**Background**

Laboratories that run liquid chromatography must first clear fine particles from small samples. They need a single-use centrifugal filter: an insert holds the sample above a membrane, and a tube below it collects the filtrate. The user pipettes the sample in, spins it in a bench centrifuge and keeps the filtrate in the same tube.

**Goals**

- Filter samples of 20 to 750 µL in one spin and hold back particles above 0.2 µm.
- Leave no more than 10 µL behind in the insert after that spin.
- Keep all the filtrate clear of the insert's underside, also in a rotor that holds tubes at 45°.
- Stay closed during the spin. Afterwards the tube must close for storage, with up to 1.8 mL in it after dilution. No loose closure may lie on the bench.
- Close with no more than 35 N from a thumb, and open with no more than 15 N.
- Offer a place to write, and show the volume in steps of 0.5 mL.

**Constraints**

- The tube hangs in the 11.0 mm holes of existing rotors and racks. These expect a rim 13 mm across and 1.2 mm thick, a body of at most 10.9 mm under it, and a length of 39 to 40.6 mm.
- The rotor's lid leaves 48 mm above the tube's tip when everything is closed for the spin.
- It must survive 10,000 × g, the centrifuges' top speed, even with a blocked membrane.
- It is used at 4 to 40 °C with water, ethanol, methanol and acetonitrile. Nothing may dissolve into the sample.
- It is thrown away after one use, so it weighs at most 1.6 g empty.
- Volume is 2 million a year. The maker moulds laboratory plastics, allows no release agent, and has no hand labour to spare before bagging.

## Design

**What 10,000 × g does to a small sample**

I size for 800 µL, so that a generous 750 µL still fits. At 10,000 × g each gram weighs 98.1 N.

- Floor of the insert: at most the whole sample's weight, 0.8 g × 98.1 = 78 N. The liquid stands 18.6 mm above the membrane, so a blocked membrane sees 98.1 kPa/mm × 18.6 = 1.8 MPa.
- Seat of the insert: the sample plus about 0.7 g of insert and cap gives about 150 N.
- Rim of the tube: 1.4 g of plastic and 0.8 g of sample give 2.2 × 98.1 = 216 N.

At 45° the filtrate's surface also lies at 45° across the tube. To stay off a foot 8.3 mm across, its mean level must be 4.0 mm below it.

**Where the insert hangs, and what closes it**

| Choice | Taken | Alternative | Why the alternative loses |
|---|---|---|---|
| Height of insert | A collar lifts its mouth 4.8 mm above the tube's rim | Flange straight on the rim, 4 mm deeper | 750 µL would stand only 1.0 mm below the foot; 4.0 is needed |
| End of tube | Cone 4.7 mm long | Slender cone, 17 mm long inside | Loses 0.42 mL: 0.65 mL is left below the insert and 1.7 mL in all |
| Closure | Plug cap on a strap | Screw cap | Lies loose on the bench, and both mouths need threads |
| Membrane's edge | Pinched between two welded pieces | Glued | Glue can dissolve into the sample |
| Insert's floor | Thin deck on spokes | Plain deck of the same 0.8 mm | Up to 59 MPa at its middle if its edge can turn; polypropylene yields at 35 |

The raised insert means that one cap must close at two heights. I give both mouths the same 9.4 mm bore, so one plug fits either.

**A plug and strap for two heights**

The plug's lip is 9.55 mm across, 0.15 mm over the bore. It reaches the straight bore 0.5 mm below the rim and slides about 1.9 mm further before the plate stops, so the seal doesn't depend on the plate's height. I estimate that the lip presses with 88 N all round. At a friction of 0.2 that is 18 N, and trapped air adds about 5 N. A thumb tab reaching 9.5 mm from the cap's centre levers it open.

On the tube, the strap folds at a living hinge 0.3 mm thick. On the insert, its 0.5 mm arms bend too, and the strap spans 5.3 mm of height. A half circle of that width takes 8.3 mm, and the strap has 9.6 mm free between flange and cap.

**Seating without sealing**

A pilot of 9.2 mm centres the insert in the tube, with 0.1 mm a side. A step then rests on the rim. Its seat is about 15.6 mm², so 150 N gives 9.6 MPa. This joint must let air out as filtrate comes in, so three grooves 0.8 mm wide and 0.2 mm deep cross the step.

The barrel narrows downwards from 9 to 8.4 mm while its wall grows from about 0.61 to 0.66 mm, as the pressure does. Near the bottom, hoop stress is 1.6 MPa × 3.55 / 0.665 = 8.5 MPa.

**Sealing a disc that can't be melted**

Regenerated cellulose wets with water and with the solvents; PTFE would need wetting with alcohol before water passed. Cellulose doesn't melt, so it can't be welded itself.

The floor is therefore a separate cup, the base. A disc 7.02 mm across lies in its 7.3 mm seat, and the insert's spigot is welded in above it. The spigot is 7.7 mm across, 0.2 mm a side over the seat, and this excess melts along 0.7 mm. I prefer this shear joint to a pointed energy director because polypropylene's melt freezes quickly, and here the faces stay together as they melt.

The spigot sinks until its end lands on the disc. The barrel's shoulder is still 0.15 mm clear of the base, so no other height sets the pinch. A ridge on the spigot's end sinks in by its own 0.05 mm, a third of the disc. The weld has π × 7.3 × 0.7 = 16 mm², so 78 N gives 4.9 MPa of shear.

Under the disc, grooves 0.4 mm wide between lands of 0.3 mm lead to eight drains. They lie under 72% of the open area and hold 3 µL.

**Materials and tools for 2 million a year**

Acetonitrile attacks polystyrene and polycarbonate. Polypropylene resists all four liquids and also makes a lasting hinge.

| Piece | Material | Process | What it asks of the shape |
|---|---|---|---|
| Receiver, with strap and cap | Medical PP | Injection moulding, cap open | 0.5° of draft; gate at the tip, so melt flows across the hinge; two slides for the plug's flare, which is 0.53 mm deep a side |
| Insert | Medical PP | Injection moulding, straight pull | Narrows only downwards; gate at the flange's edge, away from the seals |
| Base | Medical PP | Injection moulding, straight pull | Gate under the hub; drains end 0.6 mm inside the sealing land, so that the melt has closed again there |
| Membrane | Regenerated cellulose, 0.2 µm | Bought as discs, 7.02 × 0.15 mm | A plain circle |

The receiver's wall is 0.65 mm. At 1.0 mm it would add about 0.3 g and break the 1.6 g limit. Its writing patch is a texture in the mould. The volume marks are 0.05 mm deep, each with a ramp that lets the cavity slide off.

**From disc to bag**

1. Stand the base cup upward, blow it clean and lay a disc in it by vacuum.
2. Set the insert's spigot into the base.
3. Weld, with the horn on the sole and an anvil in the insert's bore. Hold until cold.
4. Check by camera for missing or creased discs; leak-test samples.
5. Drop each insert into a receiver and bag them.

Machines do all of this; the bases are bowl fed.

**Held against the brief**

| Target | Verdict |
|---|---|
| 20 to 750 µL | Met: 843 µL fit below the plug, and of 20 µL the disc soaks up at most its own volume, 5.8 µL |
| Holds back 0.2 µm | Disc is rated for it; the edge seal is to be tested once the floor is stiffer, see below |
| At most 10 µL left | Missed with a large sample if the cap seals perfectly: about 19 µL, an estimate to be tested |
| Filtrate clear at 45° | Met: 750 µL stands 5.0 mm below the foot, 4.0 needed |
| Closed for spin and storage, nothing loose | Met: one captive cap closes both mouths, and in the spin its own weight presses it shut |
| 1.8 mL stored | Met: 2.13 mL below the plug |
| Close 35 N, open 15 N | To be tested: estimates are 17 to 31 N and about 11 N |
| Writing, volume | Met: patch, and marks at 0.5, 1.0 and 1.5 mL |
| Rotor hole and rim | Met: 10.8 mm under a 13 × 1.2 mm rim, 39.5 mm long; the 0.2 mm fillet between band and rim needs a slightly broken edge on the hole, and whether all the rotors have one is still to be asked of the buyer |
| 48 mm closed | Met: 39.5 + 4.8 + 1.3 = 45.6 mm |
| 10,000 × g, blocked | Missed on paper at 40 °C, where the receiver's flange would yield; to be tested once that is mended, see below |
| Four liquids, 4 to 40 °C | PP and cellulose suit them; creep at 40 °C is to be tested. That nothing dissolves into the sample isn't shown: extracts of the PP grade and the disc in all four liquids must be measured |
| 1.6 g | Met: 1.4 g |
| 2 million a year, no hand labour or release agent | Volume and labour met: one set is due every 16 s round the clock, which many cavities and machine assembly outrun. Release without agent is to be proved in a trial mould, as both sealing bores are straight |

The weak spots are my own trade-offs, and the model still lacks the three changes they call for before release, the narrower spigot bore, the thicker neck with its matching parts and the stiffer floor:

- **Suction.** The cap has no vent, because a vent in the mouth would spill a full sample in an angle rotor. Liquid leaving the insert therefore draws a vacuum that holds the last of it back. Opening the cap and spinning again frees it. A 20 µL sample draws hardly any vacuum. Before release the spigot's bore must narrow until the column and the wet disc together keep at most 10 µL at 10,000 × g. That makes filtering take longer, and slower spins still leave more.
- **Receiver's flange.** I estimate 31 MPa in its root fillet against a yield of 35. That margin is thin, and at 40 °C it is gone: polypropylene then yields below 30, and a tube could tear off and spill solvent in the rotor. The rotor fixes the outside, so the neck must thicken inward before release, and spin tests at 40 °C have to prove it. Both mouths, the plug, the insert's pilot and the top of its barrel must narrow to match. So must the tube below the neck, which is 9.3 mm inside, or the mould's core would catch there. That takes from the 0.2 mm a side that the base has in the tube, so the base may have to narrow too. The filtrate then stands higher, and it has 1.0 mm to spare under the foot. The insert has 93 µL to spare over 750 µL, and both this change and the narrower spigot bore draw on that, so their sizes have to be worked out together.
- **Floor.** I estimate 25 MPa in the base's fillet. Its sag takes about half of the 0.05 mm pinch, and creep at 40 °C about all of it. The sample's pressure still holds the disc on its land, but that doesn't replace the pinch. Before release the deck must thicken into the 0.7 mm deep pockets below it, until enough pinch outlasts the creep.
- **Upright rotors.** At a full 800 µL the filtrate clears the foot by only 0.2 mm at 45°. Rotors that hold tubes more upright will wet it, so the buyer has yet to say whether any are in use.
- **Racks.** Tab and strap together reach over 20 mm. In racks of 17 mm pitch the tubes must stand turned, or in every other hole.

design.py (build123d, millimetres) builds the pieces and their assembly, and ends with product, the parts list, where each made piece names the folder of its shop programs. Its other words: bodies: what moves as one, the first standing still; joins: how the copies of a body hold; joints: a tree, each at 0 in the pose drawn; after: joints that move first; holds_by: the pair that keeps a setting, or hand, or load; loose: taken away before the rest moves; stops: copies that meet at the end of a range; order: each copy with the way it comes from, and how far; show: about six seconds of the product at work; stands: false if it is held, hung or bolted down; beside: lies by the product; limbs: a latch, tab or flap that bends as part of its piece; yearly: how many are made in a year; spec: the ratings, loads, sizes and flows of such a product; turn: leaves its place by turning.

FILE: design.py
"""Centrifugal filter, 0.2 um: an 800 uL insert beside its 2 mL receiver."""
import math

from build123d import *


# Both mouths have one bore, so that one plug seals either
MOUTH_D = 9.4
LEAD_IN_W, LEAD_IN_H = 0.1, 0.5
FLANGE_D = 13
EDGE_R, ROOT_R = 0.25, 0.2
DRAFT = 0.5  # the receiver's straight wall tapers by this

# Receiver: flange, band and length are those of "tube 2", for rotor holes of 11.0
TUBE_L = 39.5
FLANGE_T, FLANGE_STEP_D, FLANGE_STEP_H = 1.2, 12.3, 0.5
BAND_D, BAND_L, NECK_L = 10.8, 3, 3.6
TUBE_D = 10.6
TUBE_WALL = 0.65
CONE_L, CONE_ANGLE, TIP_R = 4.7, 37, 2.2
PATCH_L, PATCH_ARC, PATCH_T = 17, 100, 0.05
MARKS_UL = (500, 1000, 1500)
MARK_ARC, MARK_H, MARK_DEPTH = 45, 0.5, 0.05

# Strap and cap, moulded lying open
CAP_X = 22.2
STRAP_W, STRAP_T = 2.8, 0.5
HINGE_L, HINGE_W, HINGE_T, HINGE_CORNER_R = 3.8, 4.6, 0.3, 0.5
CAP_D, CAP_T, CAP_EDGE_R = 12.2, 1.3, 0.4
TAB_REACH, TAB_W, TAB_ANGLE, TAB_R, TAB_BLEND_R = 9.5, 4.4, 20, 1.8, 8
RIDGE_L, RIDGE_H = 2.2, 0.25
CAP_RIM_W, PANEL_D, DIMPLE_D, RECESS_STEP = 1.1, 8.2, 3, 0.1
PLUG_D, PLUG_L, FLARE_FROM, FLARE_TO = 8.5, 3.1, 1.1, 2.4
LIP_D = MOUTH_D + 0.15  # shuts with about 25 N
LIP_LAND, NOSE_W, NOSE_FLAT = 0.2, 0.35, 0.25
PLUG_WALL = 0.55

# Insert: its heights count from the sole of its base
INSERT_L = 24
RIM_T = 0.8
COLLAR_D, COLLAR_L, STEP_R = 10.8, 4.8, 0.1
RIBS, RIB_W, RIB_H = 3, 0.9, 0.25
BARREL_D, BARREL_END_D = 9, 8.4
BORE_D, BORE_END_D = 7.9, 7.1  # the wall grows with the sample's pressure
PILOT_D, PILOT_L = MOUTH_D - 0.2, 1  # centres the step on the receiver's rim
FUNNEL_FROM, FUNNEL_TO = 3.7, 4.3  # 840 uL fit below the plug
VENT_W, VENT_DEPTH = 0.8, 0.2

# Base: a shallow cup whose floor carries the membrane
BASE_D, BASE_H = 8.6, 3.1
FOOT_D, FOOT_H = 8.3, 1.1
SEAT_D, SEAT_R, SEAT_LEAD = 7.3, 0.15, 0.25
FLOOR_Z, DECK_T = 1.5, 0.8
SPOKES, SPOKE_W, SOLE_D, POCKET_R = 8, 0.6, 6.6, 0.25  # the sole's relief
GROOVE_RADII, GROOVE_W, GROOVE_DEPTH = (0.7, 1.4, 2.1, 2.8), 0.4, 0.15
DRAIN_D, DRAIN_AT = 0.6, GROOVE_RADII[2]  # well inside the land, so that the melt has closed again there

# Membrane, and the insert's spigot that clamps it in the base. The spigot is welded in ultrasonically until its end lands on the disc,
# so no other height sets the pinch: the ridge on that end sinks in by its own height, a third of the disc, and the weld holds it there
MEMBRANE_D, MEMBRANE_T = 7.02, 0.15
SPIGOT_Z, SPIGOT_BORE, SPIGOT_FUNNEL = FLOOR_Z + MEMBRANE_T, 6, 0.7
SPIGOT_TIP_D, SPIGOT_TIP_L, SPIGOT_TAPER = SEAT_D - 0.1, 0.45, 0.15  # finds the seat, and leaves room for the weld's flash
SHEAR_D, SHEAR_RAMP = SEAT_D + 0.4, 0.25  # shear joint as moulded: what is over the seat melts
PINCH_D, PINCH_W, PINCH_H = 6.5, 0.25, 0.05
SEAM = 0.15  # the barrel's shoulder stays clear of the base's rim

INSERT_X, INSERT_Y, LEAN, BEARING, RIB_TURN = -11.1, -9, 16, 26, -93
RIM_Z = TUBE_L + 1.5  # the receiver's rim


def tan(degrees):
    return math.tan(math.radians(degrees))


def corners(sketch, *points):
    """The sketch's vertices at these points."""
    return [v for v in sketch.vertices() if any(math.dist((v.X, v.Y), p) < 1e-6 for p in points)]


def mouth(rim, depth):
    """Lead-in and sealing bore, from the rim down."""
    return [(MOUTH_D / 2 + LEAD_IN_W, rim), (MOUTH_D / 2, rim - LEAD_IN_H), (MOUTH_D / 2, rim - depth)]


def tube_r(z):
    """The receiver's outside radius at z."""
    return TUBE_D / 2 + (z + NECK_L) * tan(DRAFT)


def cone(wall):
    """The receiver's cone from its shoulder to the axis, so far inside its outer face."""
    top, bottom = CONE_L - TUBE_L + wall * tan(CONE_ANGLE / 2), wall - TUBE_L
    radius = tube_r(top) - wall
    return [(radius, top), (radius - (top - bottom) * tan(CONE_ANGLE), bottom), (0, bottom)]


def level(microlitres):
    """Where so much liquid stands in the receiver."""
    (big, top), (small, bottom), _ = cone(TUBE_WALL)
    in_cone = math.pi * (top - bottom) * (big**2 + big * small + small**2) / 3
    radius = (big**3 + 3 * (microlitres - in_cone) * tan(DRAFT) / math.pi) ** (1 / 3)
    return top + (radius - big) / tan(DRAFT)


def cap():
    """The receiver's cap, plug upward. Origin: the middle of the face that stops on the rim."""
    with BuildPart() as part:
        # Pear-shaped plate with the thumb tab
        with BuildSketch() as plate:
            Circle(CAP_D / 2)
            Trapezoid(TAB_W + 2 * TAB_REACH * tan(TAB_ANGLE), TAB_REACH, 90 - TAB_ANGLE, rotation=90, align=(Align.CENTER, Align.MIN))
            fillet(plate.vertices().filter_by_position(Axis.X, -CAP_D / 2, 0), TAB_BLEND_R)
            fillet(plate.vertices().group_by(Axis.X)[0], TAB_R)
        extrude(amount=-CAP_T)
        fillet(part.faces().sort_by(Axis.Z)[0].edges(), CAP_EDGE_R)

        # Ridge for the thumb
        with BuildSketch():
            add(plate.sketch)
            split(bisect_by=Plane.YZ.offset(RIDGE_L - TAB_REACH), keep=Keep.BOTTOM)
        extrude(amount=RIDGE_H)

        # Outer face: a rim, a round panel and a thin spot in the middle
        outer_face = Plane.XY.offset(-CAP_T)
        with BuildSketch(outer_face):
            offset(plate.sketch, -CAP_RIM_W)
        extrude(amount=RECESS_STEP, mode=Mode.SUBTRACT)
        for steps, d in ((2, PANEL_D), (3, DIMPLE_D)):
            with BuildSketch(outer_face):
                Circle(d / 2)
            extrude(amount=steps * RECESS_STEP, mode=Mode.SUBTRACT)

        # Hollow plug, flared to its sealing lip
        root, lip = PLUG_D / 2, LIP_D / 2
        with BuildSketch(Plane.XZ):
            Polygon((root, 0), (root, FLARE_FROM), (lip, FLARE_TO), (lip, FLARE_TO + LIP_LAND), (lip - NOSE_W, PLUG_L),
                    (lip - NOSE_W - NOSE_FLAT, PLUG_L), (root - PLUG_WALL, FLARE_FROM), (root - PLUG_WALL, 0), align=None)
        revolve(axis=Axis.Z)
        fillet([e for e in part.edges().filter_by_position(Axis.Z, 0, 0) if e.is_closed], ROOT_R)
    return part.part


def make_receiver():
    """Tube, strap and cap in one moulding. Origin: the middle of the rim."""
    inside, outside, step_z = cone(TUBE_WALL), cone(0), FLANGE_STEP_H - FLANGE_T
    flange_edge, step_edge, band_root = (FLANGE_D / 2, step_z), (FLANGE_STEP_D / 2, -FLANGE_T), (BAND_D / 2, -FLANGE_T)
    with BuildPart() as part:
        # Tube
        with BuildSketch(Plane.XZ) as wall:
            Polygon(*mouth(0, PLUG_L), (TUBE_D / 2 - TUBE_WALL, -NECK_L), *inside, *outside[::-1], (TUBE_D / 2, -NECK_L), (BAND_D / 2, -BAND_L),
                    band_root, step_edge, (FLANGE_STEP_D / 2, step_z), flange_edge, (FLANGE_D / 2, 0), align=None)
            fillet(corners(wall, flange_edge, step_edge, inside[0], outside[0]), EDGE_R)
            fillet(corners(wall, band_root), ROOT_R)
            fillet(corners(wall, outside[1]), TIP_R)
            fillet(corners(wall, inside[1]), TIP_R - TUBE_WALL)
        revolve(axis=Axis.Z)

        # Writing patch: a frosted texture in the mould, drawn as a thin pad
        with BuildSketch(Plane.XZ.rotated((0, 0, -90 - PATCH_ARC / 2))):
            Polygon((tube_r(-PATCH_L) - PATCH_T, -PATCH_L), (tube_r(-PATCH_L) + PATCH_T, -PATCH_L),
                    (tube_r(-BAND_L) + PATCH_T, -BAND_L), (tube_r(-BAND_L) - PATCH_T, -BAND_L), align=None)
        revolve(axis=Axis.Z, revolution_arc=PATCH_ARC)

        # Volume marks on the far side: a sharp edge to read by, and a ramp below it for the cavity's steel to slide off
        with BuildSketch(Plane.XZ.rotated((0, 0, 90 - MARK_ARC / 2))):
            with Locations([(tube_r(z), z) for z in map(level, MARKS_UL)]):
                Polygon((-MARK_DEPTH, 0), (MARK_DEPTH, -2 * MARK_H), (MARK_DEPTH, 0), align=None)
        revolve(axis=Axis.Z, revolution_arc=MARK_ARC, mode=Mode.SUBTRACT)

        # Strap: two arms with a wide living hinge between their undersides
        with BuildSketch():
            with Locations((-CAP_X / 2, 0)):
                Rectangle(CAP_X - BAND_D, STRAP_W)
                Rectangle(HINGE_L - 2 * HINGE_CORNER_R, STRAP_W, mode=Mode.SUBTRACT)
        extrude(amount=-STRAP_T)
        with BuildSketch(Plane.XY.offset(-STRAP_T)):
            with Locations((-CAP_X / 2, 0)):
                RectangleRounded(HINGE_L, HINGE_W, HINGE_CORNER_R)
        extrude(amount=HINGE_T)
        hinge_top = part.edges().filter_by(Axis.Y).filter_by_position(Axis.Z, HINGE_T - STRAP_T - 1e-3, HINGE_T - STRAP_T + 1e-3)
        fillet(hinge_top.group_by(SortBy.LENGTH)[-1], HINGE_T / 2)
        add(Pos(-CAP_X, 0) * cap())
    return part.part


def make_insert():
    """The sample cup, open at both ends. Origin: the middle of the base's sole."""
    step_z, rim_z, shoulder_z, tip_z = INSERT_L - COLLAR_L, INSERT_L - RIM_T, BASE_H + SEAM, SPIGOT_Z + SPIGOT_TIP_L
    step_edge, rim_edge = (COLLAR_D / 2, step_z), (FLANGE_D / 2, rim_z)
    pilot_root, collar_root = (PILOT_D / 2, step_z), (COLLAR_D / 2 + (rim_z - step_z) * tan(DRAFT), rim_z)
    bore = [*mouth(INSERT_L, FUNNEL_FROM), (BORE_D / 2, INSERT_L - FUNNEL_TO), (BORE_END_D / 2, shoulder_z + SPIGOT_FUNNEL),
            (SPIGOT_BORE / 2 + (shoulder_z - SPIGOT_Z) * tan(DRAFT), shoulder_z), (SPIGOT_BORE / 2, SPIGOT_Z)]
    spigot = [(SPIGOT_TIP_D / 2 - SPIGOT_TAPER, SPIGOT_Z), (SPIGOT_TIP_D / 2, tip_z), (SHEAR_D / 2, tip_z + SHEAR_RAMP), (SHEAR_D / 2, shoulder_z)]
    with BuildPart() as part:
        # Spigot, barrel, pilot, collar and flange; the step under the collar rests on the receiver's rim
        with BuildSketch(Plane.XZ) as wall:
            Polygon(*spigot, (BARREL_END_D / 2, shoulder_z), (BARREL_D / 2, step_z - 2 * PILOT_L), (PILOT_D / 2, step_z - PILOT_L),
                    pilot_root, step_edge, collar_root, rim_edge, (FLANGE_D / 2, INSERT_L), *bore, align=None)
            fillet(corners(wall, rim_edge, *bore[2:-1]), EDGE_R)
            fillet(corners(wall, pilot_root, collar_root), ROOT_R)
            fillet(corners(wall, step_edge, spigot[-1]), STEP_R)
        revolve(axis=Axis.Z)

        # Round ridge that pinches the membrane
        with BuildSketch(Plane.XZ):
            with BuildLine():
                root = Line(((PINCH_D - PINCH_W) / 2, SPIGOT_Z), ((PINCH_D + PINCH_W) / 2, SPIGOT_Z))
                ThreePointArc(root @ 0, (PINCH_D / 2, SPIGOT_Z - PINCH_H), root @ 1)
            make_face()
        revolve(axis=Axis.Z)

        # Ribs on the collar
        with BuildSketch(Plane.XY.offset(step_z)):
            with PolarLocations(COLLAR_D / 2, RIBS):
                Rectangle(2 * RIB_H, RIB_W)
        extrude(amount=rim_z - step_z, taper=-DRAFT)

        # Grooves across the step let the receiver's air out
        with BuildSketch(Plane.XY.offset(step_z)):
            with PolarLocations(COLLAR_D / 2, RIBS, start_angle=180 / RIBS):
                Rectangle(COLLAR_D - MOUTH_D, VENT_W)
        extrude(amount=VENT_DEPTH, both=True, mode=Mode.SUBTRACT)
    return part.part


def make_base():
    """The insert's foot and floor. Origin: the middle of its sole."""
    foot_edge, seat_root, ceiling_z = (FOOT_D / 2, 0), (SEAT_D / 2, FLOOR_Z), FLOOR_Z - DECK_T
    with BuildPart() as part:
        # Cup
        with BuildSketch(Plane.XZ) as wall:
            Polygon((0, 0), foot_edge, (FOOT_D / 2, FOOT_H - EDGE_R), (BASE_D / 2, FOOT_H), (BASE_D / 2, BASE_H),
                    (SEAT_D / 2 + SEAT_LEAD, BASE_H), (SEAT_D / 2, BASE_H - SEAT_LEAD), seat_root, (0, FLOOR_Z), align=None)
            fillet(corners(wall, foot_edge), EDGE_R)
            fillet(corners(wall, seat_root), SEAT_R)
        revolve(axis=Axis.Z)

        # Pockets in the sole leave a thin deck on spokes, round the hub that takes the gate
        with BuildSketch(Plane.XY.offset(ceiling_z)) as pockets:
            Circle(SOLE_D / 2)
            with PolarLocations(SOLE_D / 4, SPOKES, start_angle=180 / SPOKES):
                Rectangle(SOLE_D / 2, SPOKE_W, mode=Mode.SUBTRACT)
            fillet(pockets.vertices(), POCKET_R)
        extrude(amount=-ceiling_z, taper=-2 * DRAFT, mode=Mode.SUBTRACT)
        fillet(part.edges().filter_by_position(Axis.Z, ceiling_z - 1e-3, ceiling_z + 1e-3), SEAT_R)

        # Round grooves under the membrane, inside an unbroken land; cross grooves lead them to the drains
        with BuildSketch(Plane.XY.offset(FLOOR_Z)):
            for radius in reversed(GROOVE_RADII):
                Circle(radius + GROOVE_W / 2)
                Circle(radius - GROOVE_W / 2, mode=Mode.SUBTRACT)
            with PolarLocations((GROOVE_RADII[0] + GROOVE_RADII[-1]) / 2, SPOKES):
                Rectangle(GROOVE_RADII[-1] - GROOVE_RADII[0], GROOVE_W)
        extrude(amount=-GROOVE_DEPTH, mode=Mode.SUBTRACT)
        with BuildSketch(Plane.XY.offset(FLOOR_Z)):
            with PolarLocations(DRAIN_AT, SPOKES):
                Circle(DRAIN_D / 2)
        extrude(amount=-DECK_T, taper=2 * DRAFT, mode=Mode.SUBTRACT)
    return part.part


def make_membrane():
    """Disc of regenerated cellulose; its pores are left out"""
    with BuildPart() as part:
        with BuildSketch():
            Circle(MEMBRANE_D / 2)
        extrude(amount=MEMBRANE_T)
    return part.part


FOOT_Z = (FOOT_D / 2 - EDGE_R) * math.sin(math.radians(LEAN)) + EDGE_R * (1 - math.cos(math.radians(LEAN)))
INSERT_AT = Pos(INSERT_X, INSERT_Y, FOOT_Z) * Rot(Z=BEARING) * Rot(Y=-LEAN) * Rot(Z=RIB_TURN)

if __name__ == "__main__":
    assembly = Compound(children=[
        Location((0, 0, RIM_Z)) * make_receiver(),  # Receiver-1
        INSERT_AT * make_insert(),  # Insert-1
        INSERT_AT * make_base(),  # Base-1
        INSERT_AT * Location((0, 0, FLOOR_Z)) * make_membrane(),  # Membrane-1
    ])

UP, LEANING = Vector(0, 0, 1), Plane(INSERT_AT).z_dir
TO_SEAT = Vector(0, 0, RIM_Z + COLLAR_L - INSERT_L) - INSERT_AT.position
ARC_AXIS = TO_SEAT.cross(UP - LEANING).normalized()
OVER_MOUTH = ARC_AXIS.cross(LEANING).get_signed_angle(ARC_AXIS.cross(UP), ARC_AXIS)
ARC_CENTRE = INSERT_AT.position + (TO_SEAT + ARC_AXIS.cross(TO_SEAT) / tan(OVER_MOUTH / 2)) / 2
RAISED, HANGS = TUBE_L, TUBE_L - FLANGE_T


def in_insert(z, r=0):
    """A point of the insert, where it stands."""
    return list((INSERT_AT * Pos(r, 0, z)).position)


INSERT_RIM, TUBE_RIM = in_insert(INSERT_L - RIM_T / 2), [0, -FLANGE_D / 2, RIM_Z - FLANGE_T / 2]
CAP_TOP, THUMB = [-CAP_X, 0, RIM_Z - CAP_T], [-TAB_REACH - CAP_X, 0, RIM_Z + RIDGE_H]

product = {
    "name": "Centrifugal filter, 0.2 um, 800 uL insert with 2 mL receiver",
    "yearly": 2000000,
    "pieces": {
        "Receiver": {"folder": "receiver", "material": "PP medical", "finish": "clear"},
        "Insert": {"folder": "insert", "material": "PP medical", "finish": "clear"},
        "Base": {"folder": "base", "material": "PP medical", "finish": "clear"},
        "Membrane": {"bought": "regenerated cellulose filter membrane 0.2 um, disc 7.02 x 0.15", "material": "regenerated cellulose",
                     "finish": "white plastic", "grams": 0.003},
    },
    "bodies": {"receiver": ["Receiver-1"], "insert": ["Insert-1", "Base-1", "Membrane-1"]},
    "joins": [["Insert-1", "Base-1", "weld"]],  # ultrasonic shear joint; the horn bears on the sole
    "joints": [
        {"name": "load", "type": "turn-slide", "on": "receiver", "moves": "insert", "at": list(ARC_CENTRE), "axis": list(UP), "about": list(ARC_AXIS),
         "range": {"slide": [0, RAISED], "turn": [0, OVER_MOUTH]}, "after": {"load.slide": RAISED, "load.turn": OVER_MOUTH}, "loose": True},
    ],
    "limbs": [
        {"name": "cap", "of": "Receiver-1", "box": [[-2 * CAP_X, -CAP_D, -CAP_D], [-CAP_X / 2, CAP_D, CAP_D]],
         "at": [-CAP_X / 2, 0, RIM_Z], "axis": [0, 1, 0], "range": [0, 180], "holds_by": ["cap", "Receiver-1"]},
    ],
    "stops": [
        {"joint": "load.slide", "at": 0, "between": ["Insert-1", "Receiver-1"]},
        {"joint": "cap", "at": 180, "between": ["cap", "Receiver-1"]},
    ],
    "stands": False,
    "beside": ["Insert-1"],
    "order": [
        {"group": "filter", "steps": [
            {"put": ["Base-1"]},
            {"put": ["Membrane-1"], "from": list(LEANING), "travel": BASE_H},
            {"put": ["Insert-1"], "from": list(LEANING), "travel": BASE_H},
        ]},
        {"put": ["Receiver-1"]},
        {"put": ["@filter"], "from": [0, -1, 0], "travel": 2 * FLANGE_D},
    ],
    "show": [
        {"move": {"load.slide": RAISED}, "seconds": 0.8},
        {"move": {"load.turn": OVER_MOUTH, "load.slide": INSERT_L}, "seconds": 0.5},
        {"move": {"load.slide": 0}, "seconds": 1.2},
        {"move": {"load.slide": 0}, "seconds": 0.8},
        {"move": {"load.slide": INSERT_L}, "seconds": 0.7},
        {"move": {"load.turn": 0, "load.slide": RAISED}, "seconds": 0.4},
        {"move": {"load.slide": 0}, "seconds": 0.6},
        {"move": {"cap": 180}, "seconds": 1.2},
    ],
    "spec": {
        "grams": 1.4,
        "mates": [["Receiver-1", "tube 2"]],
        "wetted": ["Receiver-1", "Insert-1", "Base-1", "Membrane-1"],
        "meets": ["water", "ethanol", "methanol", "acetonitrile"],
        "range_c": [4, 40],
        "rcf": 10000,
        # At top speed with a blocked membrane: 800 uL on the floor; on the step, that and the insert's and the cap's own weight
        "loads": [{"on": "Base-1", "newtons": 78, "way": list(-LEANING), "at": in_insert(FLOOR_Z)},
                  {"on": "Insert-1", "newtons": 150, "way": list(-LEANING), "at": in_insert(INSERT_L - COLLAR_L)}],
        "flows": [
            {"of": "water", "in": in_insert(FLOOR_Z - 2 * GROOVE_DEPTH, DRAIN_AT), "out": in_insert(0, DRAIN_AT)},
        ],
        "acts": [
            {"act": "tube into hole", "mate": "tube 2 hole", "from": HANGS, "to": 0, "grip": "Receiver-1", "at": TUBE_RIM,
             "by": [], "curve": [[HANGS, -0.01], [0, -0.01]], "source": "worked"},
            {"act": "lower insert into receiver", "joint": "load.slide", "from": INSERT_L, "to": 0, "grip": "Insert-1", "at": INSERT_RIM, "hold": "Receiver-1",
             "by": [["Insert-1", "Receiver-1"]], "curve": [[INSERT_L, -0.005], [0, -0.005]], "source": "worked"},
            {"act": "snap cap close", "mate": "filter insert", "from": 0, "to": PLUG_L, "grip": "cap", "at": CAP_TOP, "hold": "Receiver-1",
             "by": [["cap", "Insert-1"], "back pressure"], "curve": [[0, 1], [1.1, 25], [2.1, 21], [PLUG_L, 24]], "source": "worked"},
            {"act": "tube from hole", "mate": "tube 2 hole", "from": 0, "to": HANGS, "grip": "Receiver-1", "at": TUBE_RIM,
             "by": [], "curve": [[0, 0.02], [HANGS, 0.02]], "source": "worked"},
            {"act": "snap cap open", "mate": "filter insert", "from": PLUG_L, "to": 0, "grip": "cap", "at": THUMB, "hold": "Insert-1",
             "by": [["cap", "Insert-1"], "suction"], "curve": [[PLUG_L, 0], [2.9, 11], [1.1, 9], [0, -0.5]], "source": "worked"},
            {"act": "lift", "joint": "load.slide", "from": 0, "to": INSERT_L, "grip": "Insert-1", "at": INSERT_RIM, "hold": "Receiver-1",
             "by": [["Insert-1", "Receiver-1"]], "curve": [[0, 0.005], [INSERT_L, 0.005]], "source": "worked"},
            {"act": "snap cap close", "joint": "cap", "from": 0, "to": 180, "grip": "cap", "at": CAP_TOP, "hold": "Receiver-1",
             "by": [["cap", "Receiver-1"]], "curve": [[0, 0], [166, 1], [173, 25], [177, 19], [180, 19]], "source": "worked"},
            {"act": "snap cap open", "joint": "cap", "from": 180, "to": 0, "grip": "cap", "at": THUMB, "hold": "Receiver-1",
             "by": [["cap", "Receiver-1"]], "curve": [[180, 0], [179, 9], [172, 7], [166, -0.5], [0, 0]], "source": "worked"},
        ],
    },
}
